Curtain-wall fitters place heavy glass panes with a site crane. They need a battery vacuum lifter that hangs on the hook, grips the pane on one face and lets go only when told to. The buyers are dealers and hire firms for glazing equipment. Their machines pass through many hands, so wearing parts must change quickly and the controls must be plain to a new user.

Panes are lifted upright on the hook or flat in a four-leg sling. The crane does all the travel, and two fitters push an upright pane the last way to plumb. Work is outdoors, in dust and dry weather, on clean, dry glass. Some panes are too narrow for the whole lifter, and long ones bow.

No single action and no loss of supply may release a pane. Weak vacuum or a lost supply must sound a warning while a pane is held. EN 13155 applies. Over people the pane needs a second hold, for which the lifter must offer anchor points. Cost matters: this is a middle-priced tool, without powered movements.

| Target or limit | Value |
|---|---|
| Yearly volume | 200 |
| Rated pane | 400 kg, up to 30 mm thick |
| Hold when the warning starts, friction 0.5, as it hangs | at least 2 times the rated pane |
| Time to a safe grip | 30 s at most |
| Hold with the pump dead | at least 5 min |
| One charge, pump running a tenth of the time | 8 h |
| Push to plumb, 1.5 m below the hook | 350 N at most |
| Warning at 1 m | at least 90 dB |
| Size | within 800 x 1100 x 300 mm |
| Mass, carried by two | 60 kg at most |
| Crane hook, 1 t | needs an opening of 45 x 65 mm |
| Sling shackles | 13 mm pin, 18 mm jaw |

## Design

**What the pane asks of the grip**

1. **Load cases.** The pane weighs 400 x 9.81 = 3924 N, or 981 N for each of four cups. Flat, this pulls the cups off the glass. Upright, it slides along them, which is the harder case because only friction resists it.

2. **Four cups of 300 mm.** The warning is set at 66 kPa and its switch is accurate to 2 kPa, so it sounds at 64 kPa at the latest. Set at 64 kPa, it could wait until 62 kPa, where the pane slides at 1.96 times its weight. At 64 kPa, inside a lip of 147 mm radius, one cup pulls π x 147² x 0.064 = 4.3 kN, and four pull 17.4 kN. The pane hangs about 15 degrees off plumb (decision 4), so it slides at 0.5 x 17,400 / (3924 x (cos 15° + 0.5 sin 15°)) = 2.0 times its weight. Cups of 250 mm with the same lip would reach only 1.4. Two large cups would need lips 416 mm across and would hold a long pane on one line, with little to stop it tipping. Four stand at 420 by 680 mm. Each has a shut-off valve, so a low pane can hang on the lower beam's two cups at half the rating. A narrow upright pane isn't served yet: centred on one end's cups it hangs 340 mm beside the lug, where 200 kg tips by tan(tip) = 200 x 340 / (250 x 326), about 40 degrees. It needs an eye towards each end, 200 x 340 / 250 = 272 mm from the middle, above the common centre of that pane and the lifter.

3. **Cups rock about an axis across the beams.** A bowed pane turns each cup up to 7 degrees, until its holder meets the beam. This axis lies along the weight of an upright pane, so the weight can't turn the cup. With the axis along the beam, 981 N at 85 mm would put 83 N·m on each cup and press it unevenly on the glass.

**Hanging a pane from beside it**

4. **A fixed lug on one beam.** An eye in the plane of the glass would have to stand beyond the pane's edge, on a long arm. A tilting arm adds mass and price. I weld a 12 mm S355 lug to the outer face of one beam and accept the lean. The eye's top is 326 mm from the lifter's middle, and the centre of a gripped 30 mm pane lies 100 mm to the side. With a 50 kg lifter, tan(lean) = 400 x 100 / (450 x 326), about 15 degrees. Pushing it plumb takes 3924 x 0.100 / 1.5 = 262 N. The lug sits at mid-height of the beam, so its pull twists the tube only through the lean, by 4415 x sin 15° x 0.116 = 133 N·m.

5. **A ladder of 60 x 60 x 4 mm S235 tube.** In the upper beam, the cups and cross tubes bend the middle with at most 981 x (340 + 217) = 546 N·m. Over a section modulus of 14,900 mm³ that is 37 MPa, or about 50 MPa with the lean and the lifter's own weight. A 50 x 3 tube would also carry this, but decision 7 needs the room inside.

6. **Four 15 mm sling tabs on the beams, almost above the cups.** They take the flat sling, and are meant for the safety straps too. If two legs carry everything, 35 degrees off plumb, each tab sees 450 x 9.81 / 2 / cos 35° = 2.7 kN. Beside the 16 mm hole that is 2700 / (2 x 12 x 15) = 8 MPa.

**Keeping the vacuum when the pump stops**

7. **The cross tubes are the reserve.** Capped and welded tight, they hold 1.8 l; 50 x 3 tube would hold 1.3 l. A separate tank of 1.8 l would be 100 mm across and 230 mm long, and would crowd the box. The cup line crosses each reserve in a welded pipe. A drain sits near the corner that is lowest both lying and hanging.

8. **One circuit, and a valve that needs no power to stay put.** Air runs from the cups through filter, latching solenoid valve, reserve and check valve to the pump. The pump restarts at 68 kPa and stops at 75 kPa. Its switch is adjusted by the reading of the vacuum display, which also gives the warning, so the restart stays 2 kPa above the warning. Between 66 and 73 kPa each run would be 13% shorter, but the warning could sound before every restart. The filter's bowl points down while the lifter hangs and traps water. Two separate circuits would survive a torn lip, but would double the valves; the straps are the second hold instead.

9. **A 12 V diaphragm pump of 28 l/min.** Cups and reserve hold about 5.2 l. From ambient pressure to 66 kPa takes 5.2 / 28 x ln(85 / 19) x 60 = 17 s.

10. **Two deliberate actions to release.** The selector is held against its spring while a flush red button is pressed; one switches the release coil's plus, the other its minus. The stop button cuts the pump and leaves the cups evacuated. With a pane attached, the alarm is fed ahead of stop and selector, with a 9 V battery behind it.

**Cup units that a hire firm can change**

11. **Cup and holder.** The nitrile cup is moulded onto an aluminium insert and screwed to a sand-cast A356 holder. In steel, the holder's 14 mm plate alone would weigh about 3.6 kg against 1.2 kg, adding over 9 kg for four cups and leaving no real margin under the mass limit. As cast, the alloy yields at 85 MPa; the cheek's root is estimated at 20 MPa, still to be tested.

12. **Pivot.** A 16 mm shoulder screw runs in two flanged bronze bushes pressed into the beam. Its nut bears on the shoulder, which is 0.3 mm longer than the fork, so the cheeks aren't squeezed. The weight of an upright pane goes through a flange: 981 N over 332 mm² is 3.0 MPa. Its 85 mm lever to the glass adds up to 83 N·m, or 1.7 kN across each bush, about 7 MPa.

**Box, controls and handling**

13. **The box fills the ladder.** It is folded from 1.5 mm steel and stands on four ledges. The control panel slopes at 45 degrees, so it faces up when the lifter lies flat and looks down at the fitter when it hangs.

14. **Handles as guards.** Two bent tubes span the beams. They top out at 243 mm, 44 mm above the highest control, and leave 86 mm for a gloved hand.

15. **Hoses and wires.** Cup hoses are 8 x 5 mm polyurethane, in the open where damage shows. Battery and pump wires are AWG 16, the rest AWG 22, on keyed plugs at the board.

**Making 200 a year**

- Beams and cross tubes: sawn and drilled tube. Lug, tabs, ledges and caps: laser-cut plate. All are welded in a flat jig and powder coated.
- Bush seats: reamed in line after welding, which would pull them out of line.
- Box, tray and strap: laser-cut and folded, without tooling of their own.
- Cups, 800 a year: compression moulded. Holders: sand cast, then milled where they mate.
- Manifold and inserts: milled aluminium.
- Bought: pump, valves, filter, battery, controls, bushes, shoulder screws, fittings and straps.

**Assembly and service**

1. Weld pipe and bosses into each cross tube, tap them, wash out the chips, cap the tube and leak-test it.
2. Weld the frame, ream it, coat it, line the reserves with epoxy and press in the bushes.
3. Fit the controls to the box, lower it in and fix it with four M6 screws from below.
4. Fit tees, manifold, pump and board; then battery, strap and cover.
5. Hang each finished cup unit on its pivot and connect its hose.

A cup unit comes off with one nut and one hose. The battery comes out after ten cover screws and two strap screws.

**Check against the brief**

| Target | Verdict |
|---|---|
| 200 a year | met by these processes |
| 400 kg, 30 mm pane | to be tested with a proof load, above all the 4 mm tube wall under the lug, which the lean also bends |
| Hold of 2 times | 2.0 calculated at 64 kPa, where the warning sounds at the latest; to be tested |
| Safe grip in 30 s | 17 s calculated; to be tested |
| 5 min with a dead pump | to be tested; from 68 kPa the reserve alone can take in 0.6 l of air before the pane slides |
| 8 h a charge | 8 x (0.1 x 4 + 0.7) = 8.8 Ah of 12 Ah; to be tested |
| Push to plumb | met, 262 N |
| 90 dB | sounder rated at 100 dB; to be tested on the standby battery |
| Size | met, 720 x 980 x 243 mm; with the cups tilted, 1001 mm long and 261 mm deep |
| Mass | met by estimate, 50 to 54 kg; to be weighed |
| Hook opening | met, 50 x 76 mm |
| Shackles | met, 16 mm hole in 15 mm plate |
| Release and warning | met for controls and supply, but missed for a torn-off hose, which vents all cups and calls for proved straps or two circuits, and for a cup valve left shut: the display can't sense that cup, and three hold only 1.5 times, so the levers need switches that sound the alarm, and a key switch that allows two-cup lifts; faults to be tested |
| Anchor points for a second hold | missed for an upright pane: a strap that catches it pulls across the tabs, and that load isn't worked out |
| EN 13155 | missed until those anchor points are proved, as with one circuit it rests on the straps as second hold; then to be tested |
| Narrow panes | missed for an upright pane, until the lifter has an eye towards each end |
| Middle price | not costed; parts and labour must be priced before release |
| Quick changes, plain controls | not shown; a cup change is to be timed, and the controls tried on new users |
| Dust | not shown, as the box floor has open louvres; to be tested |

Trade-offs that I accept, except the second, which stays open until the straps are proved:

- The pane never hangs plumb by itself.
- One torn lip weakens all cups until its valve is shut, and one torn hose drains the whole circuit, so straps are required over people. Fitters also stand beside an upright pane, so each lifter comes with two textile straps rated at 1 t each, 2.5 times the pane, in sleeves that keep the glass's edges from cutting them. They stay on until the pane stands on its setting blocks, and are drawn out before it is pushed home; what holds it from then on if the vacuum fails must still be settled. Before release the sideways pull when a strap catches the pane must be worked out from the strap's slack and stretch, and the straps, the tabs, their shackles and the tube wall under them checked for it.
- The box isn't rainproof.
- Wet or dirty glass voids the rating.

The model doesn't yet have the straps and sleeves, the eyes for narrow panes, the valve switches and their key switch, or whatever the straps' sideways pull may call for at the tabs.

design.py (build123d, millimetres) builds the pieces and their assembly, and ends with product, the parts list, where each made piece names the folder of its shop programs. Its other words: bodies: what moves as one, the first standing still; joins: how the copies of a body hold; joints: a tree, each at 0 in the pose drawn; holds_by: the pair that keeps a setting, or hand, or load; stops: copies that meet at the end of a range; loops: pins that close a linkage; cables: drawn only; order: each copy with the way it comes from, and how far; show: about six seconds of the product at work; stands: false if it is held, hung or bolted down; mounted: what a wall, door or bench holds; along: threaded on before the wire is fixed; bends: pressed aside as the other moves; carries: the load of its use; yearly: how many are made in a year; spec: the ratings, loads, sizes and flows of such a product; drives: what moves each axis; tools: tool points with their payload. Part 1 of 3:

FILE: design.py
"""Four-cup battery vacuum lifter for glass, rated 400 kg. It lies on its cups; in use it hangs by the lug on its -x side."""
import math

from build123d import *


UP = (Align.CENTER, Align.CENTER, Align.MIN)
DOWN = (Align.CENTER, Align.CENTER, Align.MAX)
G14, G14_PITCH, G14_CORE = 13.16, 1.337, 11.8  # pipe thread G1/4, ISO 228
G18, G18_PITCH, G18_CORE = 9.73, 0.907, 8.8  # pipe thread G1/8, ISO 228

# Frame
TUBE, TUBE_R = 60, 6
TUBE_WALL = 4
BEAM_L = 890
CUP_X, CUP_Y = 210, 340
AXIS_Z = 95  # centre of the tubes and of the cup pivots
FRAME_TOP, FRAME_BOTTOM = AXIS_Z + TUBE / 2, AXIS_Z - TUBE / 2
CROSS_Y, CROSS_L = 217, 2 * CUP_X - TUBE
VENT_D = 4  # lets the air out of the handles and from behind the tube caps while they are welded
CAP_T, CAP_PLAY, CAP_SET = 4, 0.4, 4  # the capped cross tubes are the vacuum reserve, 1.8 l in all
RESERVE_X, DRAIN_X = 44, 150  # each reserve's drain is at its lowest corner, lying or hanging, and its port well above
BOSS_D, BOSS_HOLE, BOSS_L = 22, 22.25, 14
GROOVE_D, BOSS_BEVEL = 28, 1.5  # a V-groove, 3 deep in the 4 mm wall, holds each seal weld that faces the box
COLLAR_D, COLLAR_H = 27, 3
PIPE_BORE, PORT_DEEP = 8, 10
LUG_T, LUG_BASE, LUG_REACH, LUG_NOSE = 12, 230, 110, 38
EYE_W, EYE_L, EYE_RIM = 50, 76, 24  # takes a 1 t hook or shackle
TAB_BASE, TAB_H, TAB_T, TAB_NOSE, TAB_HOLE, TAB_Y = 72, 45, 15, 20, 16, 345
HANDLE_D, HANDLE_R, HANDLE_H = 32, 80, 102
HANDLE_WALL = 2.5
LEDGE_L, LEDGE_W, LEDGE_T, LEDGE_X, LEDGE_Y, LEDGE_EDGE = 70, 40, 4, 160, 120, 14
LEDGE_HOLE, LEDGE_WASHER_T = 8.5, 1.6  # 1.25 of play all round an M6 screw takes up what the welding leaves

# Cup units, heights from the lip
CUP_D, CUP_H = 300, 39
LIP_R = 147  # inside the sealing lip
INSERT_D, INSERT_FLATS, INSERT_T = 212, 190, 20
REBATE_W, REBATE_DEEP = 4, 4  # the rubber wraps over the insert's rim, and the holder shuts it in there
SCREW_CORE, SCREW_DRILLED, SCREW_TAPPED, DOWEL_DRILLED, DOWEL_REAMED = 10.2, 18.4, 15.7, 16, 14.5  # blind, so that no rubber gets in and no air
CUP_ROOF, RIB_Z, RIB_W, RIB_RADII, CHANNEL_W, CHANNELS = 16, 10, 10, (28, 56, 92), 8, 8  # ribs bear on the glass, channels carry the air
GRIP_RINGS = [(126, 6, 18), (137, 3, 11)]  # radius, tip and root of two thin rings under the skirt; the channels cut them too
PLATE_D, PLATE_FLATS, PLATE_T = 212, 190, 14
SCREW_R, SCREW_ANGLES, SCREW_D, SCREW_L, SCREW_HOLE = 91, (-45, 0, 45, 135, 180, 225), 12, 25, 13.5
SPOT_D, SPOT_DEEP = 20, 2
PORT_X = 72
SEAL_D, SEAL_DEEP = 20, 1.6  # seat of an O-ring 16 x 2 round the port
SCREEN_L, SCREEN_RIM, SCREEN_T, SCREEN_WELL = 6, 12.5, 1.5, 14  # G1/8, screwed in from the face of the cup
DOWEL_D, DOWEL_L, DOWEL_IN, DOWEL_YS, DOWEL_PRESS, DOWEL_SLIP = 6, 20, 12, (70, -50), 5.97, 6.2
CHEEK_IN, CHEEK_OUT, CHEEK_L, CHEEK_H, ROOT_R, DRAFT = 34.5, 47, 180, 62, 3, 1
GUSSET_Y, GUSSET_T, GUSSET_TIP, GUSSET_H, BLEND_R = 30, 11, 70, 40, 2
PIVOT_H = AXIS_Z - CUP_H
BUSH_BORE, BUSH_D, BUSH_L, BUSH_FLANGE, BUSH_T, BUSH_LEAD = 16, 22, 16, 28, 3, 0.5  # sold oversize (s7); the cheek keeps it in
FORK_HALF = TUBE / 2 + BUSH_T + 0.6  # 1.2 of end play in all, of which tube, coat and flanges may take 1
PAD_W, PAD_STOCK, PAD_FLOOR, FORK_LEAD = 32, 2.5, 20, 3.5  # milled faces inside the cheeks, with a lead-in at 45 degrees for the bushes
SHOULDER_D, SHOULDER_L, BOLT_D, BOLT_THREAD, BOLT_NECK, BOLT_HEAD = BUSH_BORE - 0.05, 90, 12, 18, (9.6, 4), (24, 10)  # shoulder screw ISO 7379, 16 f9; cheeks and bushes are 16 H7
WASHER_T, WASHER_SEAT_D = 2.5, 26
WASHER_SEAT = (SHOULDER_L - 0.3) / 2  # the nut bears on the shoulder, which is 0.3 longer than the fork, so the cheeks aren't squeezed
ROCK = 7.1  # the holder's rim meets the beam
VALVE_AXIS, VALVE_TOP, VALVE_REACH, LEVER_L, LEVER_W, LEVER_H = 13, 21, 25, 40, 18, 10
TEE_AXIS, TEE_HALF = 14, 22
HOSE_D, HOSE_BEND = 8, 25  # polyurethane, 8 x 5

# Box
SHEET, BEND_R = 1.5, 1.5
BOX_PLAY = 3  # its corners clear the frame's fillet welds, 4 in the leg
BOX_X, BOX_Y, BOX_TOP = CROSS_L / 2 - BOX_PLAY, CROSS_Y - TUBE / 2 - BOX_PLAY, 193
SLOPE, FLANGE = 60, 21  # the control panel falls by 45 degrees
FLOOR = FRAME_BOTTOM + SHEET
RIDGE_X = BOX_X - SLOPE
END_PLAY, RELIEF = 0.2, 2
COVER_XS, COVER_Y, COVER_R = (-166, -30, 106), 173, 3
COVER_SCREWS = [(x, k * COVER_Y / 3) for x in COVER_XS[::2] for k in (-3, -1, 1, 3)] + [(COVER_XS[1], s * COVER_Y) for s in (-1, 1)]
NUT_M5_HOLE, NUT_M6_HOLE, STANDOFF_D, STANDOFF_L = 6.4, 8.7, 4.2, 10  # self-clinching nuts and standoffs
CLEAR_M3, CLEAR_M4, CLEAR_M5 = 3.2, 4.5, 5.5
WIDE_M5 = 6.6  # where bends lie between the screws
FITTING_HOLE = 26  # clears a socket on the push-in fittings
NAMEPLATE, NAMEPLATE_T, NAMEPLATE_X, RIVET_PITCH, RIVET_HOLE = (90, 130), 1, 33, (77, 117), 3.3
RIVET_D, RIVET_HEAD, RIVET_RIM, RIVET_CROWN, RIVET_BULB, MANDREL_D, RIVET_GRIP = 3.2, 6.7, 0.45, 1.3, 4.6, 2, SHEET + NAMEPLATE_T
LABEL, LABEL_T, LABEL_X, LABEL_PITCH = (65, 100), 0.3, -115, 119
STRIP, STRIP_T = (74, 360), 1
PANEL_T = SHEET + STRIP_T
SELECTOR_Y, BUTTON_PITCH = 140, 63
RED_Y, GREEN_Y, STOP_Y = (SELECTOR_Y - k * BUTTON_PITCH for k in (1, 2, 3))
BUTTON_HOLE, NOTCH_W, NOTCH_TO = 22.3, 3.2, 13  # IEC 60947-5-1, 22 mm
SENSOR_Y, SENSOR_CUT, SENSOR_DEEP = -102, 32, 36
METER_Y, METER_CUT, METER_DEEP = -150, (40, 22), 22
SENSOR_WINDOW, SENSOR_WINDOW_X, METER_WINDOW = (12, 30), 2, (36, 18)
BUTTON_ENTRY, SELECTOR_ENTRY, STOP_ENTRY = (10, 19, -44), (10, 20, -37), (0, 19, -39)  # where the wires go into the contact blocks

# Inside the box
BATTERY, BATTERY_X, TERMINAL_X, TERMINAL_Y = (151, 98, 95), -83, -60, 32
SIDE_FOAM, BATTERY_PLAY, TRAY_W, TRAY_LIP = (60, 16, 6), 4, 90, 20  # the pads take up the tolerances of battery and bends
BATTERY_Z = FLOOR + SHEET
STRAP_W, STRAP_FOOT, STRAP_SCREW_Y, FOAM, FOAM_FITTED = 50, 74, 65, (36, 90, 15), 10
STRAP_H = BATTERY_Z + BATTERY[2] + FOAM_FITTED + SHEET - FLOOR
PUMP_AT = (-50, -124, 102)
CRANK, PUMP_CASE, PUMP_DECK, PUMP_HEAD_D, PUMP_HEAD_H, PUMP_EAR, DIAPHRAGM_T = 3, 26, 38, 70, 22, 27, 2
MOTOR_D, MOTOR_FRONT, MOTOR_BACK, INLET_X, INLET_Z = 52, -25, -103, 50, 53
FOOT_L, FOOT_W, FOOT_H, FOOT_X, FOOT_SCREWS, FOOT_SCREW_Z, BUFFER_PITCH, BUFFER_Y = 90, 21, 32, -5, 20, 4, 72, 39
BUFFER_D, BUFFER_H, BUFFER_TAP, BUFFER_SCREW_L = 15, 15, 4, 5  # the tapped hole is blind, and the screw ends short of its floor
FOOT_Z = FLOOR + BUFFER_H
BUFFERS = [(PUMP_AT[0] + FOOT_X + s * BUFFER_PITCH / 2, PUMP_AT[1] + t * BUFFER_Y) for t in (-1, 1) for s in (-1, 1)]
LOUVRE, LOUVRE_PITCH, LOUVRES, LOUVRE_X = (4, 44), 10, 5, -125
SOUNDER_X, SOUNDER_Z, SOUNDER_NECK, SOUNDER_HOLE, SOUNDER_D, SOUNDER_DEEP = -75, 153, 28, 28.5, 35, 20
MANIFOLD, GALLERY_Z, RESERVE_GALLERY, CUP_GALLERY = (50, 150, 32), 16, 11, -9
MANIFOLD_X = RESERVE_X - RESERVE_GALLERY
FILTER_Y, CHECK_VALVE_Y, SOLENOID_Y, SWITCH_Y = -54, -24, 10, 52
DUCT_D, DUCT_SEAL_D, DUCT_SEAL_DEEP = 6, 10, 1.2
SOLENOID_X = (RESERVE_GALLERY + CUP_GALLERY) / 2
SOLENOID_SCREWS, SOLENOID_H, SOLENOID_TAP = [(CUP_GALLERY, 17), (CUP_GALLERY + 10, -17)], 24, 8
MANIFOLD_SCREWS, MANIFOLD_TAP = [(-19, -36), (-19, 36)], 10
MANIFOLD_TOP = FLOOR + MANIFOLD[2]
FILTER_H, BOWL_Z, BOWL_D, BOWL_THREAD, BOWL_BORE, ELEMENT_THREAD = 46, 24, 37, 32, 30, 10
BOWL_RIM, BOWL_NECK, ELEMENT_END, BOWL_END = 12, 19, 37, 56  # along the bowl, from the filter's ports
BRANCH_L, BRANCH_HALF, BRANCH_SIDE, SENSOR_TUBE = 12, 24, 20, 4
FITTING_H, CHECK_VALVE_H, SWITCH_H, SWITCH_TERMINALS, PLUG_THREAD = 21, 40, 66, 38, 8
BOARD, BOARD_T, BOARD_AT, BOARD_HOLES = (140, 80), 1.6, (-85, 121), (130, 70)
BOARD_Z = FRAME_BOTTOM + STANDOFF_L
BOARD_SCREWS = [(BOARD_AT[0] + s * BOARD_HOLES[0] / 2, BOARD_AT[1] + t * BOARD_HOLES[1] / 2) for s in (-1, 1) for t in (-1, 1)]
XH, XH_H = 2.5, 10  # pitch and mated height of the JST XH plugs
XT, XT_H, XT_HOLE, XT_BODY, XT_SOCKET_H = 7.2, 24, 4.5, (8.2, 15.6), 16  # XT60
SOCKETS = {"battery": (-59, -20, 2, XT), "pump": (-59, 0, 2, XT), "charger": (-62, 24, 2, XH), "sounder": (10, 26, 2, XH),
           "panel": (56, 10, 15, XH), "valves": (56, -21, 6, XH)}  # x, y, pins, pitch
CHARGE_X, CHARGE_Z, CHARGE_HOLE, CHARGE_FLATS = -140, 160, 12.2, 11.2
LOOM_Z, LOOM_X, SIGNAL_D, POWER_D = 106, 104, 1.8, 3
SADDLE, SADDLE_BAR, SADDLE_HOLE = (40, 4), 1.5, 4.8
SADDLES = [(-8, BOARD_AT[1] + SOCKETS["panel"][1], 90), (LOOM_X + 18, 70, 0), (LOOM_X + 18, -60, 0)]  # x, y, turn
CLIP, CLIP_Y, CLIP_Z, WALL_LANE = (13, 10), 70, 115, -168


def tube_section():
    with BuildSketch() as section:
        RectangleRounded(TUBE, TUBE, TUBE_R)
        RectangleRounded(TUBE - 2 * TUBE_WALL, TUBE - 2 * TUBE_WALL, TUBE_R - TUBE_WALL, mode=Mode.SUBTRACT)
    return section.sketch


def eye_outline(base, reach, nose):
    """A triangle on the x axis whose flanks run into a round nose."""
    centre = Vector(0, reach - nose)
    corner = Vector(base / 2, 0) - centre
    turn = math.atan2(corner.Y, corner.X) + math.acos(nose / corner.length)
    x, y = nose * math.cos(turn), centre.Y + nose * math.sin(turn)
    with BuildSketch() as outline:
        with BuildLine():
            Polyline((-x, y), (-base / 2, 0), (base / 2, 0), (x, y))
            ThreePointArc((x, y), (0, reach), (-x, y))
        make_face()
    return outline.sketch


def folded(*points):
    """The section of a bent sheet, from the corners of its outside; the metal lies to the left."""
    points = [Vector(p) for p in points]
    normals = [(b - a).normalized().rotate(Axis.Z, 90) for a, b in zip(points, points[1:])]
    shifts = [normals[0], *((m + n) / (1 + m.dot(n)) for m, n in zip(normals, normals[1:])), normals[-1]]
    others = [p + s * SHEET for p, s in zip(points, shifts)]
    with BuildSketch() as section:
        Polygon(*points, *others[::-1], align=None)
        for p, q, m, n in zip(points[1:], others[1:], normals, normals[1:]):
            for corner, radius in zip((q, p) if m.cross(n).Z > 0 else (p, q), (BEND_R, BEND_R + SHEET)):
                fillet(section.vertices().sort_by_distance(corner)[0], radius)
    return section.sketch


def hexagon(flats, height, z=0):
    with BuildPart() as prism:
        with BuildSketch(Plane.XY.offset(z)):
            RegularPolygon(flats / 2, 6, major_radius=False)
        extrude(amount=height)
    return prism.part


# ---------------------------------------------------------------- frame

def make_beam():
    """The cross tubes meet its +x side."""
    with BuildPart() as beam:
        with BuildSketch(Plane.XZ):
            add(tube_section())
        extrude(amount=BEAM_L / 2, both=True)
        with Locations(*[Location((s * TUBE / 2, t * CUP_Y, 0), (0, s * 90, 0)) for s in (-1, 1) for t in (-1, 1)]):
            CounterSinkHole(BUSH_D / 2, BUSH_D / 2 + BUSH_LEAD, TUBE / 2, 90)  # H7, for the bushes
        with GridLocations(0, 2 * CROSS_Y, 1, 2):
            for turn in (0, 90):
                Cylinder(VENT_D / 2, TUBE, rotation=(0, turn, 0), align=UP, mode=Mode.SUBTRACT)
    return beam.part


def make_near_cross_tube():
    """The box lies on its +y side."""
    with BuildPart() as tube:
        with BuildSketch(Plane.YZ):
            add(tube_section())
        extrude(amount=CROSS_L / 2, both=True)
        for x, depth in ((0, TUBE), (RESERVE_X, TUBE / 2)):
            with Locations(Location((x, TUBE / 2, 0), (-90, 0, 0))):
                CounterSinkHole(BOSS_HOLE / 2, GROOVE_D / 2, depth, 90)
        with Locations((DRAIN_X, 0, 0)):
            Cylinder(BOSS_HOLE / 2, TUBE, align=DOWN, mode=Mode.SUBTRACT)
    return tube.part


def make_far_cross_tube():
    with BuildPart() as tube:
        add(make_near_cross_tube())
        mirror(about=Plane.XZ, mode=Mode.REPLACE)
    return tube.part


def make_tube_cap():
    """It clears the tube's raw bore as cut, and stands on the tube's floor for the weld."""
    bore = TUBE - 2 * TUBE_WALL
    with BuildPart() as cap:
        with BuildSketch():
            RectangleRounded(bore - 2 * CAP_PLAY, bore - 2 * CAP_PLAY, TUBE_WALL)
        extrude(amount=CAP_T)
    return cap.part


def make_feed_pipe():
    """Carries the cup line through the reserve; G1/4 at both ends."""
    with BuildPart() as pipe:
        Cylinder(BOSS_D / 2, TUBE, align=DOWN)
        Cylinder(COLLAR_D / 2, COLLAR_H, align=UP)
        chamfer(pipe.edges().group_by(Axis.Z)[0], BOSS_BEVEL)
        chamfer(pipe.edges().group_by(Axis.Z)[-1], 0.5)
        Hole(G14_CORE / 2)
        with Locations((0, 0, COLLAR_H - PORT_DEEP / 2), (0, 0, PORT_DEEP / 2 - TUBE)):
            Cylinder(G14 / 2, PORT_DEEP, mode=Mode.SUBTRACT)
    return pipe.part


def make_port_boss():  # as a port it is flush outside, as a drain flush inside
    with BuildPart() as boss:
        Cylinder(BOSS_D / 2, BOSS_L, align=DOWN)
        chamfer(boss.edges().filter_by(GeomType.CIRCLE), BOSS_BEVEL)
        Cylinder(G14 / 2, BOSS_L, align=DOWN, mode=Mode.SUBTRACT)
    return boss.part


def make_lifting_lug():
    with BuildPart() as lug:
        with BuildSketch():
            add(eye_outline(LUG_BASE, LUG_REACH, LUG_NOSE))
            with Locations((0, LUG_REACH - EYE_RIM - EYE_L / 2)):
                SlotOverall(EYE_L, EYE_W, rotation=90, mode=Mode.SUBTRACT)
        extrude(amount=LUG_T)
    return lug.part


def make_sling_tab():
    with BuildPart() as tab:
        with BuildSketch():
            add(eye_outline(TAB_BASE, TAB_H, TAB_NOSE))
            with Locations((0, TAB_H - TAB_NOSE)):
                Circle(TAB_HOLE / 2, mode=Mode.SUBTRACT)  # for a shackle's pin
        extrude(amount=TAB_T)
    return tab.part


def make_handle():
    with BuildPart() as handle:
        with BuildLine(Plane.XZ) as path:
            FilletPolyline((-CUP_X, 0), (-CUP_X, HANDLE_H), (CUP_X, HANDLE_H), (CUP_X, 0), radius=HANDLE_R)
        with BuildSketch():
            with Locations((-CUP_X, 0)):
                Circle(HANDLE_D / 2)
                Circle(HANDLE_D / 2 - HANDLE_WALL, mode=Mode.SUBTRACT)
        sweep(path=path.line)
    return handle.part


def make_box_ledge():
    with BuildPart() as ledge:
        with BuildSketch():
            with Locations((LEDGE_L / 2 - LEDGE_EDGE, 0)):
                RectangleRounded(LEDGE_L, LEDGE_W, 5)
            Circle(LEDGE_HOLE / 2, mode=Mode.SUBTRACT)
        extrude(amount=LEDGE_T)
    return ledge.part


# ---------------------------------------------------------------- cup units

def cup_section():
    """Half the cup's section, with the insert's room still filled."""
    rim = CUP_D / 2
    with BuildSketch() as section:
        with BuildLine():
            Line((0, CUP_H), (PLATE_D / 2 + 1, CUP_H))
            Spline((PLATE_D / 2 + 1, CUP_H), (114, 36), (126, 26), tangents=((1, 0), (1, -0.8)))  # shoulder
            Spline((126, 26), (139, 14), (rim, 2.5), tangents=((1, -0.8), (1, -1.05)))  # skirt
            Polyline((rim, 2.5), (rim, 0), (LIP_R, 0), (134, 10), (124, 15), (117, CUP_ROOF), (0, CUP_ROOF), (0, CUP_H))  # sealing lip and underside
        make_face()
    return section.sketch


def cup_envelope():
    """The channels lead the vacuum through every rib and ring, out to the lip."""
    with BuildPart() as tread:
        with BuildSketch(Plane.XZ):
            for r, tip, root, wide in [(r, RIB_Z, CUP_ROOF, RIB_W) for r in RIB_RADII] + [(*ring, 1.5) for ring in GRIP_RINGS]:
                flank = (root - tip) * math.tan(math.radians(10))
                Polygon((r - wide / 2, tip), (r + wide / 2, tip), (r + wide / 2 + flank, root), (r - wide / 2 - flank, root), align=None)
        revolve(axis=Axis.Z)
        with PolarLocations(0, CHANNELS // 2, angular_range=180):
            Box(CUP_D, CHANNEL_W, CUP_H, align=UP, mode=Mode.SUBTRACT)
    with BuildPart() as cup:
        with BuildSketch(Plane.XZ):
            add(cup_section())
        revolve(axis=Axis.Z)
        add(tread.part)
    return cup.part


def insert_outline(inset=0):
    with BuildSketch() as outline:
        Circle(INSERT_D / 2 - inset)
        Rectangle(2 * INSERT_D, INSERT_FLATS - 2 * inset, mode=Mode.INTERSECT)
    return outline.sketch


def insert_plate():
    with BuildPart() as plate:
        with BuildSketch(Plane.XY.offset(-INSERT_T)):
            add(insert_outline())
        extrude(amount=INSERT_T - REBATE_DEEP)
        with BuildSketch():
            add(insert_outline(REBATE_W))
        extrude(amount=-REBATE_DEEP)
    return plate.part


def make_cup():
    with BuildPart() as cup:
        add(cup_envelope())
        with Locations((0, 0, CUP_H)):
            add(insert_plate(), mode=Mode.SUBTRACT)
        with Locations((PORT_X, 0)):
            Cylinder(SCREEN_WELL / 2, CUP_H, align=UP, mode=Mode.SUBTRACT)
    return cup.part


SCREWS = [(SCREW_R * math.cos(math.radians(a)), SCREW_R * math.sin(math.radians(a))) for a in SCREW_ANGLES]
DOWELS = [(0, y) for y in DOWEL_YS]  # unequally spaced, so that the ports can only meet


def make_cup_insert():
    with BuildPart() as insert:
        add(insert_plate())
        with Locations(*SCREWS):
            CounterBoreHole(SCREW_CORE / 2, SCREW_D / 2, SCREW_TAPPED, SCREW_DRILLED)
        with Locations(*DOWELS):
            Hole(DOWEL_PRESS / 2, DOWEL_DRILLED)
        with Locations((PORT_X, 0)):
            CounterBoreHole(G18 / 2, SEAL_D / 2, SEAL_DEEP)
    return insert.part


def holder_plate(stock=0):
    """A drafted disc with two flats; stock: what the casting has more on its underside."""
    lean, high = math.tan(math.radians(2 * DRAFT)), PLATE_T + stock
    with BuildPart() as plate:
        with Locations((0, 0, -stock)):
            Cone(PLATE_D / 2 + lean * stock, PLATE_D / 2 - lean * PLATE_T, high, align=UP)
        with BuildSketch(Plane.YZ):
            with Locations((0, -stock)):
                Trapezoid(PLATE_FLATS + 2 * lean * stock, high + 1, 90 - 2 * DRAFT, align=(Align.CENTER, Align.MIN))
        extrude(amount=PLATE_D, both=True, mode=Mode.INTERSECT)
        chamfer(plate.edges().group_by(Axis.Z)[-1], 1)
    return plate.part


def gusset():
    lean, root = math.tan(math.radians(DRAFT)), CHEEK_OUT - 5
    with BuildPart() as rib:
        with BuildSketch(Plane.XZ):
            Polygon((root, PLATE_T - 5), (GUSSET_TIP + 3, PLATE_T - 5), (root, PLATE_T + GUSSET_H + 5), align=None)
        extrude(amount=GUSSET_T, both=True)
        with BuildSketch(Plane.YZ):
            Trapezoid(GUSSET_T + 2 * lean * PLATE_T, CHEEK_H, 90 - DRAFT, align=(Align.CENTER, Align.MIN))
        extrude(amount=PLATE_D / 2, mode=Mode.INTERSECT)
        fillet(rib.edges().sort_by(SortBy.LENGTH)[-2:], ROOT_R)
    return rib.part


def gusset_root(edge):
    x, y, z = (abs(v) for v in edge @ 0.5)
    beside = CHEEK_OUT - 2 < x < GUSSET_TIP + 1 and abs(y - GUSSET_Y) < GUSSET_T / 2 + 0.5
    return beside and (abs(z - PLATE_T) < 0.01 or (x < CHEEK_OUT + ROOT_R and PLATE_T < z < PLATE_T + GUSSET_H))


def holder_casting():
    """The holder as it leaves the sand, without the stock on its underside."""
    lean = math.tan(math.radians(DRAFT))
    top = PLATE_T + CHEEK_H
    with BuildPart() as cheek:
        with BuildSketch(Plane.XZ) as section:
            Polygon((CHEEK_IN - ROOT_R - 1, 1), (CHEEK_OUT + ROOT_R + 1, 1), (CHEEK_OUT + ROOT_R + 1, PLATE_T), (CHEEK_OUT, PLATE_T), (CHEEK_OUT - lean * (CHEEK_H + 1), top + 1),
                    (CHEEK_IN + lean * (CHEEK_H + 1), top + 1), (CHEEK_IN, PLATE_T), (CHEEK_IN - ROOT_R - 1, PLATE_T), align=None)
            fillet([section.vertices().sort_by_distance((x, PLATE_T, 0))[0] for x in (CHEEK_IN, CHEEK_OUT)], ROOT_R)
        extrude(amount=CHEEK_L / 2, both=True)
        with BuildSketch(Plane.XY.offset(PLATE_T)):  # the pad that the bush runs against
            with Locations((CHEEK_IN, 0)):
                RectangleRounded(2 * (CHEEK_IN - FORK_HALF + PAD_STOCK), PAD_W, ROOT_R)
        extrude(amount=CHEEK_H + 1, taper=DRAFT)
        with BuildSketch(Plane.YZ):
            with BuildLine():
                arch = ThreePointArc((-CHEEK_L / 2, PLATE_T), (0, top), (CHEEK_L / 2, PLATE_T))
                Line(arch @ 1, arch @ 0)
            make_face()
        extrude(amount=PLATE_D / 2, mode=Mode.INTERSECT)
        with GridLocations(0, 2 * GUSSET_Y, 1, 2):
            add(gusset())
    with BuildPart() as casting:
        add(holder_plate())
        with PolarLocations(0, 2):
            add(cheek.part)
        fillet(casting.edges().filter_by(gusset_root), BLEND_R)
        fillet([casting.edges().sort_by_distance((s * (FORK_HALF - PAD_STOCK), 0, PLATE_T))[0] for s in (-1, 1)], BLEND_R)
    return casting.part


def make_cup_holder():
    """The vacuum port lies on its +x side."""
    with BuildPart() as holder:
        add(holder_casting())
        with Locations((0, 0, PAD_FLOOR)):
            Box(2 * FORK_HALF, PLATE_D, CHEEK_H, align=UP, mode=Mode.SUBTRACT)
        with BuildSketch(Plane.XZ):
            with Locations((0, PLATE_T + CHEEK_H - FORK_LEAD)):
                Trapezoid(2 * FORK_HALF + 4 * FORK_LEAD, 2 * FORK_LEAD, 45, rotation=180, align=(Align.CENTER, Align.MAX))
        extrude(amount=PLATE_D / 2, both=True, mode=Mode.SUBTRACT)
        with Locations((0, 0, PLATE_T)):
            with Locations(*SCREWS):
                CounterBoreHole(SCREW_HOLE / 2, SPOT_D / 2, SPOT_DEEP)
            with Locations((PORT_X, 0)):
                CounterBoreHole(G14 / 2, SPOT_D / 2, SPOT_DEEP)
            with Locations(*DOWELS):
                Hole(DOWEL_SLIP / 2)
        with Locations(*[Location((s * WASHER_SEAT, 0, PIVOT_H), (0, s * 90, 0)) for s in (-1, 1)]):
            Cylinder(WASHER_SEAT_D / 2, PLATE_T, align=UP, mode=Mode.SUBTRACT)
            CounterSinkHole(BUSH_BORE / 2, BUSH_BORE / 2 + BUSH_LEAD, WASHER_SEAT, 90)
    return holder.part


def make_pivot_bush():
    with BuildPart() as bush:
        Cylinder(BUSH_D / 2, BUSH_L - BUSH_T, align=DOWN)
        Cylinder(BUSH_FLANGE / 2, BUSH_T, align=UP)
        Hole(BUSH_BORE / 2)
        rims = bush.edges().filter_by(GeomType.CIRCLE).group_by(Axis.Z)
        chamfer(rims[0] + rims[-1], 0.6)
    return bush.part


def make_inlet_screen():  # a screw-in thimble with a hexagon socket and a perforated floor
    with BuildPart() as screen:
        add(make_stud(G18, SCREEN_L))
        Cylinder(SCREEN_RIM / 2, SCREEN_T, align=UP)
        add(hexagon(6, SCREEN_L, SCREEN_T - SCREEN_L), mode=Mode.SUBTRACT)
        Hole(0.9)
        with PolarLocations(2.1, 6):
            Hole(0.9)
    return screen.part


def make_o_ring(bore, cord):
    with BuildPart() as ring:
        Torus((bore + cord) / 2, cord / 2)
    return ring.part


def make_stud(d=G14, length=7):
    """The male thread of a fitting, below its seat."""
    with BuildPart() as stud:
        Cylinder(d / 2, length, align=DOWN)
        chamfer(stud.edges().group_by(Axis.Z)[0], 0.7)
    return stud.part


def make_cup_valve():
    """Angle ball valve; the hose leaves along +y."""
    with BuildPart() as valve:
        add(make_stud())
        add(hexagon(14, 5))
        Cylinder(7.5, VALVE_TOP, align=UP)
        with Locations(Location((0, 0, VALVE_AXIS), (-90, 0, 0))):
            Cylinder(5.5, VALVE_REACH, align=UP)
            add(hexagon(12, 8, VALVE_REACH - 9))
            Cylinder(3, VALVE_REACH, align=UP, mode=Mode.SUBTRACT)
            with Locations((0, 0, VALVE_REACH)):
                Cylinder(HOSE_D / 2 + 0.1, 8, align=DOWN, mode=Mode.SUBTRACT)
        with Locations((0, 0, VALVE_AXIS)):
            Sphere(5.6, mode=Mode.SUBTRACT)
            Cylinder(3, VALVE_TOP, align=DOWN, mode=Mode.SUBTRACT)
            Cylinder(2.6, VALVE_TOP, align=UP, mode=Mode.SUBTRACT)
    return valve.part


def make_valve_lever():
    """Grip, stem and ball with its L-shaped bore, drawn open."""
    with BuildPart() as lever:
        with BuildSketch(Plane.XY.offset(VALVE_TOP + 0.3)):
            SlotOverall(LEVER_L, LEVER_W, rotation=90)
        extrude(amount=LEVER_H - 0.3)
        fillet(lever.edges().group_by(Axis.Z)[-1], 6)
        with Locations((0, 0, VALVE_AXIS)):
            Sphere(5.5)
            Cylinder(2.5, VALVE_TOP - VALVE_AXIS + 1, align=UP)
            Cylinder(2.8, 6, align=DOWN, mode=Mode.SUBTRACT)
            Cylinder(2.7, 6, rotation=(-90, 0, 0), align=UP, mode=Mode.SUBTRACT)
    return lever.part


def make_hose_tee():
    with BuildPart() as tee:
        add(make_stud())
        add(hexagon(17, 5))
        Cylinder(5, TEE_AXIS, align=UP)
        with Locations(*[Location((0, 0, TEE_AXIS), (0, s * 90, 0)) for s in (-1, 1)]):
            Cylinder(5.5, TEE_HALF, align=UP)
            add(hexagon(12, 9, TEE_HALF - 10))
            Cylinder(3, TEE_HALF, align=UP, mode=Mode.SUBTRACT)
            with Locations((0, 0, TEE_HALF)):
                Cylinder(HOSE_D / 2 + 0.1, 8, align=DOWN, mode=Mode.SUBTRACT)
        with Locations((0, 0, TEE_AXIS)):
            Cylinder(2.9, 2 * TEE_AXIS, align=DOWN, mode=Mode.SUBTRACT)
    return tee.part


# ---------------------------------------------------------------- box

BOX_SECTION = [(FLANGE - BOX_X, BOX_TOP), (-BOX_X, BOX_TOP), (-BOX_X, FRAME_BOTTOM), (BOX_X, FRAME_BOTTOM), (BOX_X, BOX_TOP - SLOPE), (RIDGE_X, BOX_TOP), (RIDGE_X - FLANGE, BOX_TOP)]
SLOPE_MIDDLE = Location((BOX_X - SLOPE / 2, 0, BOX_TOP - SLOPE / 2), (0, 45, 0))
PANEL = SLOPE_MIDDLE * Pos(0, 0, STRIP_T)
LEDGES = [(s * LEDGE_X, t * LEDGE_Y) for s in (-1, 1) for t in (-1, 1)]
STRAP_SCREWS = [(BATTERY_X, s * STRAP_SCREW_Y) for s in (-1, 1)]
MANIFOLD_FIXINGS = [(MANIFOLD_X + x, y) for x, y in MANIFOLD_SCREWS]
END_FLANGE = (FLANGE - BOX_X + 0.5, RIDGE_X - FLANGE - 0.5)


def panel_holes():
    with BuildSketch() as holes:
        with Locations(*[(0, y) for y in (SELECTOR_Y, RED_Y, GREEN_Y, STOP_Y)]):
            Circle(BUTTON_HOLE / 2)
            Rectangle(NOTCH_W, NOTCH_TO, align=(Align.CENTER, Align.MIN))
        with Locations((0, SENSOR_Y)):
            Rectangle(SENSOR_CUT, SENSOR_CUT)
        with Locations((0, METER_Y)):
            Rectangle(*METER_CUT)
    return holes.sketch


def floor_holes():
    with BuildSketch() as holes:
        for places, d in ((LEDGES, NUT_M6_HOLE), (STRAP_SCREWS, NUT_M5_HOLE), (BOARD_SCREWS, STANDOFF_D), (BUFFERS, CLEAR_M4), (MANIFOLD_FIXINGS, CLEAR_M5),
                          ([at[:2] for at in SADDLES], SADDLE_HOLE)):
            with Locations(*places):
                Circle(d / 2)
        with Locations((LOUVRE_X, PUMP_AT[1])):  # the pump's exhaust and heat and the battery's gas leave here
            with GridLocations(LOUVRE_PITCH, 0, LOUVRES, 1):
                SlotOverall(LOUVRE[1], LOUVRE[0], rotation=90)
    return holes.sketch


def make_box_body():
    with BuildPart() as body:
        with BuildSketch(Plane.XZ):
            add(folded(*BOX_SECTION))
        extrude(amount=BOX_Y, both=True)
        with BuildSketch(Plane.XY.offset(FRAME_BOTTOM)):
            add(floor_holes())
        extrude(amount=SHEET, mode=Mode.SUBTRACT)
        with BuildSketch(Plane(SLOPE_MIDDLE)):
            add(panel_holes())
        extrude(amount=-2 * SHEET, mode=Mode.SUBTRACT)
        with BuildSketch(Plane.XY.offset(BOX_TOP)):
            with Locations(*COVER_SCREWS[:-2]):
                Circle(NUT_M5_HOLE / 2)
        extrude(amount=-SHEET, mode=Mode.SUBTRACT)
    return body.part


def end_outline(far):
    """The flat wall of a box end, up to the start of its flange's bend; x across, y up."""
    gap = SHEET + END_PLAY
    slant, bend = gap * math.tan(math.pi / 8), BOX_TOP - SHEET - BEND_R
    with BuildSketch() as wall:
        Polygon((gap - BOX_X, BOX_TOP - gap), (gap - BOX_X, FRAME_BOTTOM + gap), (BOX_X - gap, FRAME_BOTTOM + gap), (BOX_X - gap, BOX_TOP - SLOPE - slant), (RIDGE_X - slant, BOX_TOP - gap), align=None)
        fillet(wall.vertices(), BEND_R)
        with Locations((sum(END_FLANGE) / 2, bend)):
            Rectangle(END_FLANGE[1] - END_FLANGE[0], FLANGE, align=(Align.CENTER, Align.MIN), mode=Mode.SUBTRACT)
        with Locations((END_FLANGE[0] - RELIEF / 2, bend + RELIEF), (END_FLANGE[1] + RELIEF / 2, bend + RELIEF)):
            SlotOverall(4 * RELIEF, RELIEF, rotation=90, mode=Mode.SUBTRACT)
        with Locations((0, AXIS_Z), (RESERVE_X, AXIS_Z)):
            Circle(FITTING_HOLE / 2, mode=Mode.SUBTRACT)
        if far:
            with Locations((SOUNDER_X, SOUNDER_Z)):
                Circle(SOUNDER_HOLE / 2, mode=Mode.SUBTRACT)
            with BuildSketch(mode=Mode.PRIVATE) as hole:
                Circle(CHARGE_HOLE / 2)
                Rectangle(CHARGE_FLATS, 2 * CHARGE_HOLE, mode=Mode.INTERSECT)
            with Locations((CHARGE_X, CHARGE_Z)):
                add(hole.sketch, mode=Mode.SUBTRACT)
    return wall.sketch


def box_end(far):
    """The outside lies on y = 0, the flange points to +y."""
    with BuildPart() as end:
        with BuildSketch(Plane.XZ):
            add(end_outline(far))
        extrude(amount=-SHEET)
        with BuildSketch(Plane.YZ.offset(END_FLANGE[0])):
            add(folded((FLANGE, BOX_TOP), (0, BOX_TOP), (0, BOX_TOP - 2 * (SHEET + BEND_R))))
        extrude(amount=END_FLANGE[1] - END_FLANGE[0], dir=(1, 0, 0))
        with Locations((COVER_XS[1], BOX_Y - COVER_Y, BOX_TOP)):
            Hole(NUT_M5_HOLE / 2, 2 * SHEET)
    return end.part


def make_near_box_end():
    return box_end(False)


def make_far_box_end():
    with BuildPart() as end:
        add(box_end(True))
        mirror(about=Plane.XZ, mode=Mode.REPLACE)
    return end.part


def make_cover():
    with BuildPart() as cover:
        with BuildSketch():
            with Locations((-BOX_X, 0)):
                RectangleRounded(BOX_X + RIDGE_X, 2 * BOX_Y, COVER_R, align=(Align.MIN, Align.CENTER))
            with Locations(*COVER_SCREWS):
                Circle(WIDE_M5 / 2, mode=Mode.SUBTRACT)
            with Locations((NAMEPLATE_X, 0)):
                with GridLocations(*RIVET_PITCH, 2, 2):
                    Circle(RIVET_HOLE / 2, mode=Mode.SUBTRACT)
        extrude(amount=SHEET)
    return cover.part


def make_nameplate():
    with BuildPart() as plate:
        with BuildSketch():
            RectangleRounded(*NAMEPLATE, 4)
            with GridLocations(*RIVET_PITCH, 2, 2):
                Circle(RIVET_HOLE / 2, mode=Mode.SUBTRACT)
        extrude(amount=NAMEPLATE_T)
    return plate.part


def make_label():
    with BuildPart() as label:
        with BuildSketch():
            RectangleRounded(*LABEL, 4)
        extrude(amount=LABEL_T)
    return label.part


def make_control_strip():
    with BuildPart() as strip:
        with BuildSketch():
            RectangleRounded(*STRIP, 3)
            add(panel_holes(), mode=Mode.SUBTRACT)
        extrude(amount=STRIP_T)
    return strip.part


TRAY_HALF = BATTERY[0] / 2 + BATTERY_PLAY + SHEET
TRAY_SECTION = [(-TRAY_HALF, TRAY_LIP), (-TRAY_HALF, 0), (TRAY_HALF, 0), (TRAY_HALF, TRAY_LIP)]
STRAP_HALF = BATTERY[1] / 2 + BATTERY_PLAY + SHEET
STRAP_SECTION = [(STRAP_FOOT, SHEET), (STRAP_HALF, SHEET), (STRAP_HALF, STRAP_H), (-STRAP_HALF, STRAP_H), (-STRAP_HALF, SHEET), (-STRAP_FOOT, SHEET)]
FOOT_SECTION = [(0, FOOT_H), (0, 0), (FOOT_W, 0)]
FOOT_HOLE_Z = PUMP_AT[2] + FOOT_SCREW_Z - FOOT_Z


def make_battery_tray():  # its lips carry the battery while the lifter hangs
    with BuildPart() as tray:
        with BuildSketch(Plane.XZ):
            add(folded(*TRAY_SECTION))
        extrude(amount=TRAY_W / 2, both=True)
    return tray.part


def make_battery_strap():  # its feet lie flat on the floor
    with BuildPart() as strap:
        with BuildSketch(Plane.YZ):
            add(folded(*STRAP_SECTION))
        extrude(amount=STRAP_W / 2, both=True)
        with GridLocations(0, 2 * STRAP_SCREW_Y, 1, 2):
            Hole(WIDE_M5 / 2, 2 * SHEET)
    return strap.part


def foam_pad(long, wide, thick):
    with BuildPart() as pad:
        with BuildSketch():
            RectangleRounded(long, wide, 3)
        extrude(amount=thick)
    return pad.part


def make_battery_pad():  # soft sponge, squeezed by a third: about 115 N on a battery of 35 N
    return foam_pad(*FOAM)


def make_side_pad():  # squeezed by a third
    return foam_pad(*SIDE_FOAM)


def make_pump_foot():
    with BuildPart() as foot:
        with BuildSketch(Plane.YZ):
            add(folded(*FOOT_SECTION))
        extrude(amount=FOOT_L / 2, both=True)
        with Locations((0, BUFFER_Y - PUMP_CASE)):
            with GridLocations(BUFFER_PITCH, 0, 2, 1):
                Hole(CLEAR_M4 / 2)
        with Locations(Location((0, 0, FOOT_HOLE_Z), (90, 0, 0))):
            with GridLocations(FOOT_SCREWS, 0, 2, 1):
                Hole(CLEAR_M4 / 2)
    return foot.part


# ---------------------------------------------------------------- vacuum circuit

def make_manifold():
    """One gallery joins the two reserves, the check valve and the pump's switch; the other comes from the filter. The solenoid valve bridges them."""
    _, long, high = MANIFOLD
    with BuildPart() as block:
        Box(*MANIFOLD, align=UP)
        for x, s, depth in ((RESERVE_GALLERY, 1, long / 2), (RESERVE_GALLERY, -1, long / 2), (CUP_GALLERY, -1, long / 2 + SOLENOID_Y + DUCT_D / 2)):
            with Locations(Location((x, s * long / 2, GALLERY_Z), (-s * 90, 0, 0))):
                CounterBoreHole(PIPE_BORE / 2, G14_CORE / 2, PORT_DEEP + 3, depth)
                Hole(G14 / 2, PORT_DEEP)
        with Locations((0, 0, high)):
            with Locations((RESERVE_GALLERY, SOLENOID_Y), (CUP_GALLERY, SOLENOID_Y)):
                CounterBoreHole(DUCT_D / 2, DUCT_SEAL_D / 2, DUCT_SEAL_DEEP, high - GALLERY_Z)
            for x, y, d, core in ((CUP_GALLERY, FILTER_Y, G14, G14_CORE), (RESERVE_GALLERY, CHECK_VALVE_Y, G14, G14_CORE), (RESERVE_GALLERY, SWITCH_Y, G18, G18_CORE)):
                with Locations((x, y)):
                    CounterBoreHole(core / 2, d / 2, PORT_DEEP, high - GALLERY_Z)
            with Locations(*[(x, SOLENOID_Y + y) for x, y in SOLENOID_SCREWS]):
                Hole(3.3 / 2, SOLENOID_TAP + 2)
                Hole(4 / 2, SOLENOID_TAP)
        with Locations(*[Location((x, y, 0), (180, 0, 0)) for x, y in MANIFOLD_SCREWS]):
            Hole(4.2 / 2, MANIFOLD_TAP + 3)
            Hole(5 / 2, MANIFOLD_TAP)
    return block.part


def make_screw_plug():
    with BuildPart() as plug:
        add(make_stud(G14, PLUG_THREAD))
        Cylinder(9, 3, align=UP)
        add(hexagon(13, 6, 3))
    return plug.part


def make_push_in_fitting(d, stud, flats, body, height, tube):
    with BuildPart() as fitting:
        add(make_stud(d, stud))
        add(hexagon(flats, 5.5))
        Cylinder(body / 2, height - 2.5, align=UP)
        Cylinder(tube / 2 + 1, height, align=UP)
        with Locations((0, 0, height)):
            Cylinder(tube / 2 + 2, 1.4, align=DOWN)  # release collar
            CounterBoreHole(0.375 * tube, tube / 2 + 0.1, height - 2.5)
    return fitting.part


def make_branch_tee():
    """Both cup lines meet in it, and the display's tube leaves it along +x; its G1/4 stud points to +z."""
    with BuildPart() as tee:
        Cylinder(7.5, 2 * BRANCH_HALF - 5, rotation=(90, 0, 0))
        Cylinder(6, 2 * BRANCH_HALF, rotation=(90, 0, 0))
        Cylinder(7, BRANCH_L, align=UP)
        Cylinder(4.8, BRANCH_SIDE, rotation=(0, 90, 0), align=UP)
        add(hexagon(17, 4, BRANCH_L - 4))
        with Locations(Location((0, 0, BRANCH_L), (180, 0, 0))):
            add(make_stud())
        Cylinder(2.9, 2 * BRANCH_L, align=UP, mode=Mode.SUBTRACT)
        with Locations(*[Location((0, s * BRANCH_HALF, 0), (-s * 90, 0, 0)) for s in (-1, 1)]):
            CounterBoreHole(3, HOSE_D / 2 + 0.1, 17, BRANCH_HALF)
        with Locations(Location((BRANCH_SIDE, 0, 0), (0, 90, 0))):
            CounterBoreHole(1.5, SENSOR_TUBE / 2 + 0.1, 13, BRANCH_SIDE)
    return tee.part


def on_bowl(x):
    """On the axis of the filter's bowl, with z along it."""
    return Location((x, 0, BOWL_Z), (0, 90, 0))


def make_filter_body():
    """T-shaped; the air comes in at the top, passes the bowl on its +x side and leaves by the stud."""
    with BuildPart() as body:
        add(hexagon(20, FILTER_H), rotation=(0, 0, 30))
        add(make_stud())
        with Locations(on_bowl(0)):
            Cylinder(BOWL_D / 2, BOWL_RIM, align=UP)
            Cylinder(BOWL_THREAD / 2, BOWL_NECK, align=UP)
            Cylinder(2.9, BOWL_NECK, align=UP, mode=Mode.SUBTRACT)
            with Locations((-10, 0)):
                Cylinder(2.5, BOWL_NECK, align=UP, mode=Mode.SUBTRACT)
        with Locations(on_bowl(BOWL_NECK)):
            Hole(ELEMENT_THREAD / 2, BOWL_NECK - BOWL_RIM)
        with Locations((0, 0, FILTER_H)):
            CounterBoreHole(3, G14 / 2, 8.5, FILTER_H - BOWL_Z - 7)  # inlet
        with Locations((0, 0, BOWL_Z + 3.5)):
            Cylinder(3, FILTER_H, align=DOWN, mode=Mode.SUBTRACT)  # outlet; a wall parts it from the inlet, so that all air passes bowl and element
    return body.part


def make_filter_element():
    with BuildPart() as element:
        with Locations(on_bowl(BOWL_NECK)):
            Cylinder(6, ELEMENT_END - BOWL_NECK, align=UP)
            add(make_stud(ELEMENT_THREAD, 5))
            Cylinder(2.9, 2 * (ELEMENT_END - BOWL_NECK - 3), mode=Mode.SUBTRACT)
            with Locations((0, 0, 4), (0, 0, 8), (0, 0, 12)):
                Box(14, 3, 2.5, mode=Mode.SUBTRACT)  # windows under the mesh
    return element.part


def make_filter_bowl():
    """It points straight down while the lifter hangs, and holds 14 ml of water below the element's windows."""
    with BuildPart() as bowl:
        with Locations(on_bowl(BOWL_RIM)):
            Cylinder(BOWL_D / 2, BOWL_END - BOWL_RIM, align=UP)
        fillet(bowl.edges().group_by(Axis.X)[-1], 5)
        with Locations(on_bowl(BOWL_RIM)):
            Cylinder(BOWL_THREAD / 2, BOWL_NECK - BOWL_RIM, align=UP, mode=Mode.SUBTRACT)
            Cylinder(BOWL_BORE / 2, BOWL_END - BOWL_RIM - 3, align=UP, mode=Mode.SUBTRACT)
        with Locations(on_bowl(BOWL_END)):
            Cylinder(5, 6, align=UP)  # drain cock, drawn shut
    return bowl.part


def make_solenoid_valve():
    """Direct acting and latching, so that it keeps its state without power."""
    with BuildPart() as valve:
        with Locations((SOLENOID_X, 0)):
            Box(36, 44, SOLENOID_H, align=UP)
        fillet(valve.edges().filter_by(Axis.Z), 2)
        with Locations((SOLENOID_X, 0, SOLENOID_H)):
            Cylinder(6, 44, align=UP)
            add(hexagon(14, 4, 39))
        with BuildSketch(Plane.XY.offset(SOLENOID_H), Plane.XY.offset(SOLENOID_H + 20)):  # the attach coil and the release coil
            with Locations((SOLENOID_X, 0)):
                RectangleRounded(30, 24, 4)
        extrude(amount=19)
        with Locations(Location((CUP_GALLERY, -22, SOLENOID_H / 2), (90, 0, 0))):
            Cone(5.5, 4, 12, align=UP)  # the vent's silencer
        with Locations((RESERVE_GALLERY, 0), (CUP_GALLERY, 0)):
            Cylinder(DUCT_D / 2, 12, align=UP, mode=Mode.SUBTRACT)
        with Locations((SOLENOID_X, 0, 12)):
            Box(28, 8, 6, mode=Mode.SUBTRACT)
        with Locations(*SOLENOID_SCREWS):
            Hole(CLEAR_M4 / 2)
    return valve.part


def make_check_valve():
    """A strainer on its inlet keeps what comes out of the reserves off its seat and out of the pump."""
    with BuildPart() as valve:
        add(make_stud())
        Cylinder(4, 14, align=DOWN)
        add(hexagon(17, 18))
        Cylinder(7, CHECK_VALVE_H - 2.5, align=UP)
        Cylinder(6, CHECK_VALVE_H, align=UP)
        with Locations((0, 0, CHECK_VALVE_H)):
            CounterBoreHole(2.5, HOSE_D / 2 + 0.1, 17)
        with Locations((0, 0, -10.5)):
            Box(3, 10, 5, mode=Mode.SUBTRACT)  # windows under the mesh
    return valve.part


def make_vacuum_switch():
    """Sensing can, bracket with the adjusting screw, and microswitch."""
    with BuildPart() as switch:
        add(make_stud(G18, 6))
        add(hexagon(14, 8))
        with Locations((0, 0, 8)):
            Cylinder(13, 30, align=UP)
        fillet(switch.edges().filter_by(GeomType.CIRCLE).sort_by(SortBy.RADIUS)[-2:], 1.5)
        with Locations((0, 0, 38)):
            Box(18, 40, 1.5, align=UP)
            add(hexagon(7, 7))
            with Locations((8.25, 0)):
                Box(1.5, 40, 8, align=UP)
        with Locations((0, 0, 45)):
            Box(18, 49, SWITCH_H - 48, align=UP)
        with Locations((0, 0, SWITCH_H)):
            with GridLocations(0, SWITCH_TERMINALS / 2, 1, 3):
                Cylinder(3.5, 3, align=DOWN)
        Hole(2, 14)
    return switch.part


PUMP_EARS = [(s * PUMP_EAR, t * PUMP_EAR) for s in (-1, 1) for t in (-1, 1)]
PUMP_TAPS = [(FOOT_X + s * FOOT_SCREWS / 2, t * PUMP_CASE, FOOT_SCREW_Z) for t in (-1, 1) for s in (-1, 1)]
PUMP_HEAD_Z = PUMP_DECK + DIAPHRAGM_T


def pump_deck():
    with BuildSketch() as deck:
        Circle(PUMP_HEAD_D / 2)
        with Locations(*PUMP_EARS):
            Circle(6)
    return deck.sketch


def make_pump_case():
    """The crankshaft lies on the x axis."""
    with BuildPart() as case:
        with Locations((0, 0, -PUMP_CASE)):
            Box(-2 * MOTOR_FRONT, 2 * PUMP_CASE, PUMP_CASE + PUMP_DECK - 8, align=UP)
        fillet(case.edges().filter_by(Axis.X).group_by(Axis.Z)[0], 12)
        with BuildSketch(Plane.XY.offset(PUMP_DECK)):
            add(pump_deck())
        extrude(amount=-8)
        with BuildSketch(Plane.YZ):
            with Locations((0, 14)):
                RectangleRounded(44, 72, 9)
        extrude(amount=21, both=True, mode=Mode.SUBTRACT)
        with Locations((0, 0, PUMP_DECK)):
            Hole(26, 6)
            with Locations(*PUMP_EARS):
                Hole(2, 8)
        with Locations(*[Location(p, (90, 0, 0)) for p in PUMP_TAPS]):
            Hole(2, 6)
        Cylinder(4.05, PUMP_CASE, rotation=(0, -90, 0), align=UP, mode=Mode.SUBTRACT)
    return case.part


def make_pump_motor():
    with BuildPart() as motor:
        with BuildSketch(Plane.XY):
            Polygon((MOTOR_FRONT, 4.05), (MOTOR_FRONT, MOTOR_D / 2), (MOTOR_BACK + 2, MOTOR_D / 2), (MOTOR_BACK, MOTOR_D / 2 - 2), (MOTOR_BACK, 0), (MOTOR_BACK + 2, 0), (MOTOR_BACK + 2, 4.05),
                    (MOTOR_BACK + 7, 4.05), (MOTOR_BACK + 7, 23), (-84, 23), (-84, 19), (-38, 19), (-38, 23), (MOTOR_FRONT - 5, 23), (MOTOR_FRONT - 5, 4.05), align=None)
        revolve(axis=Axis.X)
        with Locations((MOTOR_BACK, 0, 14), (MOTOR_BACK, 0, -14)):
            Box(6, 5, 4)  # brush terminals
    return motor.part


def make_pump_rotor():
    with BuildPart() as rotor:
        for start, end, y, r in ((MOTOR_BACK + 2.2, -12, 0, 4), (-94, -86, 0, 8), (-82, -40, 0, 18.5), (-12, -4, -CRANK, 12), (-4, 4, CRANK, 6)):  # shaft, commutator, armature, counterweight, eccentric
            with BuildSketch(Plane.YZ.offset(start)):
                with Locations((y, 0)):
                    Circle(r)
            extrude(amount=end - start)
    return rotor.part


def make_pump_bearing():
    """6001, on the eccentric."""
    with BuildPart() as bearing:
        with BuildSketch(Plane.YZ):
            with Locations((CRANK, 0)):
                Circle(14)
                Circle(6.03, mode=Mode.SUBTRACT)
        extrude(amount=3.9, both=True)
    return bearing.part


def make_pump_rod():
    with BuildPart() as rod:
        with BuildSketch(Plane.YZ):
            Polygon((CRANK - 7, 0), (CRANK + 7, 0), (5, PUMP_DECK), (-5, PUMP_DECK), align=None)
            with Locations((CRANK, 0)):
                Circle(17)
                Circle(14, mode=Mode.SUBTRACT)
        extrude(amount=3.5, both=True)
        with Locations((0, 0, PUMP_DECK)):
            Cylinder(16, 2.5, align=DOWN)
            Cylinder(2.5, DIAPHRAGM_T, align=UP)  # the diaphragm's screw
        with Locations((0, 0, PUMP_HEAD_Z)):
            Cone(16, 12, 2, align=UP)  # and its washer
    return rod.part


def make_pump_diaphragm():
    with BuildPart() as diaphragm:
        for bore, thick in ((5, DIAPHRAGM_T), (PUMP_HEAD_D - 16, 1.2 * DIAPHRAGM_T)):  # the web, and the rim that the head squeezes by a sixth
            with BuildSketch(Plane.XY.offset(PUMP_DECK + DIAPHRAGM_T / 2)):
                Circle(PUMP_HEAD_D / 2 - 2)
                Circle(bore / 2, mode=Mode.SUBTRACT)
            extrude(amount=thick / 2, both=True)
    return diaphragm.part

def make_pump_head():
    with BuildPart() as head:
        with BuildSketch(Plane.XY.offset(PUMP_DECK)):
            add(pump_deck())
        extrude(amount=DIAPHRAGM_T + PUMP_HEAD_H)
        chamfer(head.edges().group_by(Axis.Z)[-1], 1)
        with Locations((0, 0, PUMP_DECK)):
            Cylinder(PUMP_HEAD_D / 2 - 2, DIAPHRAGM_T, align=UP, mode=Mode.SUBTRACT)
        with Locations((0, 0, PUMP_HEAD_Z)):
            Cone(26, 16, 7, align=UP, mode=Mode.SUBTRACT)
        for side, reach in ((1, INLET_X), (-1, INLET_X - 6)):  # inlet with its push-in collar, outlet with its silencer
            with Locations(Location((side * reach, 0, INLET_Z), (0, side * 90, 0))):
                Cylinder(7, 18, align=DOWN)
                CounterBoreHole(2.5, HOSE_D / 2 + 0.1, 14, reach - 8)
            with Locations((side * 11, 0, INLET_Z)):
                Cylinder(2.4, 10, align=DOWN, mode=Mode.SUBTRACT)  # seat of a flap valve
        with Locations(*PUMP_EARS):
            Hole(CLEAR_M4 / 2)
    return head.part


def make_buffer():
    """Rubber between two bonded plates: an M4 stud below, a tapped hole above."""
    with BuildPart() as buffer:
        Cylinder(BUFFER_D / 2, BUFFER_H, align=UP)
        add(make_stud(4, 10))
        with Locations((0, 0, BUFFER_H)):
            Hole(2, BUFFER_TAP)
    return buffer.part


# ---------------------------------------------------------------- controls and electrics

def bezel(d, height, barrel, pocket, floor):
    with BuildPart() as ring:
        Cylinder(d / 2, height, align=UP)
        chamfer(ring.edges().group_by(Axis.Z)[-1], 1.5)
        Cylinder(11, barrel, align=DOWN)  # M22 x 1.5
        with Locations((0, 11.5, 0)):
            Box(3, 2.4, 1.6, align=DOWN)  # key for the panel's notch
        with Locations((0, 0, -barrel)):
            Box(22, 4, 2, align=UP, mode=Mode.SUBTRACT)  # slot that clocks the contact carrier
        with Locations((0, 0, floor)):
            Cylinder(pocket / 2, height, align=UP, mode=Mode.SUBTRACT)
    return ring.part


def make_button_bezel():
    return bezel(29.5, 11, 18, 22.8, 1)


def make_selector_bezel():
    return bezel(30, 9, 18, 23.3, 2)


def make_stop_bezel():
    return bezel(29.5, 11, 18, 18.3, 5)


def make_ring_nut():
    with BuildPart() as nut:
        with BuildSketch(Plane.XY.offset(-PANEL_T)):
            Circle(14)
            with PolarLocations(14, 12):
                Circle(1, mode=Mode.SUBTRACT)
            Circle(11, mode=Mode.SUBTRACT)
        extrude(amount=-5)
    return nut.part


def contact_blocks(xs, entry):
    _, y, z = entry
    with BuildPart() as blocks:
        with BuildSketch(Plane.XY.offset(-14)):
            RectangleRounded(30, 34, 2)  # carrier that clips on the barrel
        extrude(amount=-10)
        with Locations((0, 0, -14)):
            Hole(11, 4)
        with Locations((0, 0, -18)):
            Box(22, 4, 2, align=UP)
        with Locations(*[(x, 0, z - 8) for x in xs]):
            Box(9.6, 2 * y, -z - 16, align=UP)
            with GridLocations(0, 2 * y - 12, 1, 2):
                Hole(3.3, 2)  # terminal screws
        with Locations(*[(x, s * y, z) for x in xs for s in (-1, 1)]):
            Box(4.5, 8, 4.5, mode=Mode.SUBTRACT)
    return blocks.part


def make_button_contacts():
    return contact_blocks([BUTTON_ENTRY[0]], BUTTON_ENTRY)


def make_selector_contacts():
    return contact_blocks([-SELECTOR_ENTRY[0], SELECTOR_ENTRY[0]], SELECTOR_ENTRY)


def make_stop_contacts():
    return contact_blocks([STOP_ENTRY[0]], STOP_ENTRY)


def make_button():
    """Its face lies under the bezel's rim, where a knock can't reach it."""
    with BuildPart() as button:
        with Locations((0, 0, 5.2)):
            Cylinder(11.25, 5.3, align=UP)
        fillet(button.edges().group_by(Axis.Z)[-1], 0.8)
    return button.part


def make_selector_handle():
    with BuildPart() as handle:
        with Locations((0, 0, 2)):
            Cylinder(11.5, 7.5, align=UP)
        with BuildSketch(Plane.XY.offset(9.3)):
            RectangleRounded(27, 8, 3.5)
        extrude(amount=15.7, taper=3)
        fillet(handle.edges().group_by(Axis.Z)[-1], 0.8)
    return handle.part


def make_stop_head():
    with BuildPart() as head:
        with Locations((0, 0, 20)):
            Cylinder(20, 13, align=UP)
        fillet(head.edges().group_by(Axis.Z)[-1], 5)
        fillet(head.edges().group_by(Axis.Z)[0], 1.5)
        with Locations((0, 0, 10.2)):
            Cylinder(9, 10, align=UP)
    return head.part


def panel_instrument(face, cut, deep):
    """A case with two spring catches that snap out behind the panel."""
    with BuildPart() as case:
        with BuildSketch():
            RectangleRounded(*face, 2)
        extrude(amount=3)
        chamfer(case.edges().group_by(Axis.Z)[-1], 0.8)
        Box(cut[0] - 0.4, cut[1] - 0.4, deep, align=DOWN)
        with BuildSketch(Plane.XZ):
            for s in (-1, 1):
                Polygon(*[(s * cut[0] / 2 + s * x, z - PANEL_T) for x, z in ((-0.2, 0), (-0.2, -6), (0.6, 0))[::s]], align=None)
        extrude(amount=4, both=True)
    return case.part


def make_vacuum_display():
    with BuildPart() as case:
        add(panel_instrument((44, 42), (SENSOR_CUT, SENSOR_CUT), SENSOR_DEEP))
        with Locations((SENSOR_WINDOW_X, 0, 2)):
            Box(*SENSOR_WINDOW, 1, align=UP, mode=Mode.SUBTRACT)
        with Locations((15, 0, 3)):
            with GridLocations(0, 11, 1, 3):
                Cylinder(2.8, 1, align=UP)  # keys
        with Locations(Location((0, 0, -SENSOR_DEEP), (180, 0, 0))):
            Cylinder(4.5, 8, align=UP)  # push-in port for a 4 mm tube
            Cylinder(2.1, 8, align=UP, mode=Mode.SUBTRACT)
    return case.part


def make_battery_meter():
    with BuildPart() as case:
        add(panel_instrument((48, 28), METER_CUT, METER_DEEP))
        with Locations((0, 0, 2)):
            Box(*METER_WINDOW, 1, align=UP, mode=Mode.SUBTRACT)
    return case.part


def make_window(size):
    with BuildPart() as window:
        Box(*size, 1, align=UP)
    return window.part


def make_battery():
    with BuildPart() as battery:
        Box(*BATTERY, align=UP)
        fillet(battery.edges(), 2)
        with Locations((TERMINAL_X, 0, BATTERY[2])):
            with GridLocations(0, 2 * TERMINAL_Y, 1, 2):
                Box(6, 8, 5, align=UP)
                with Locations((-6, 0, 4)):
                    Box(8, 6.3, 0.8)  # 6.3 mm blades
    return battery.part
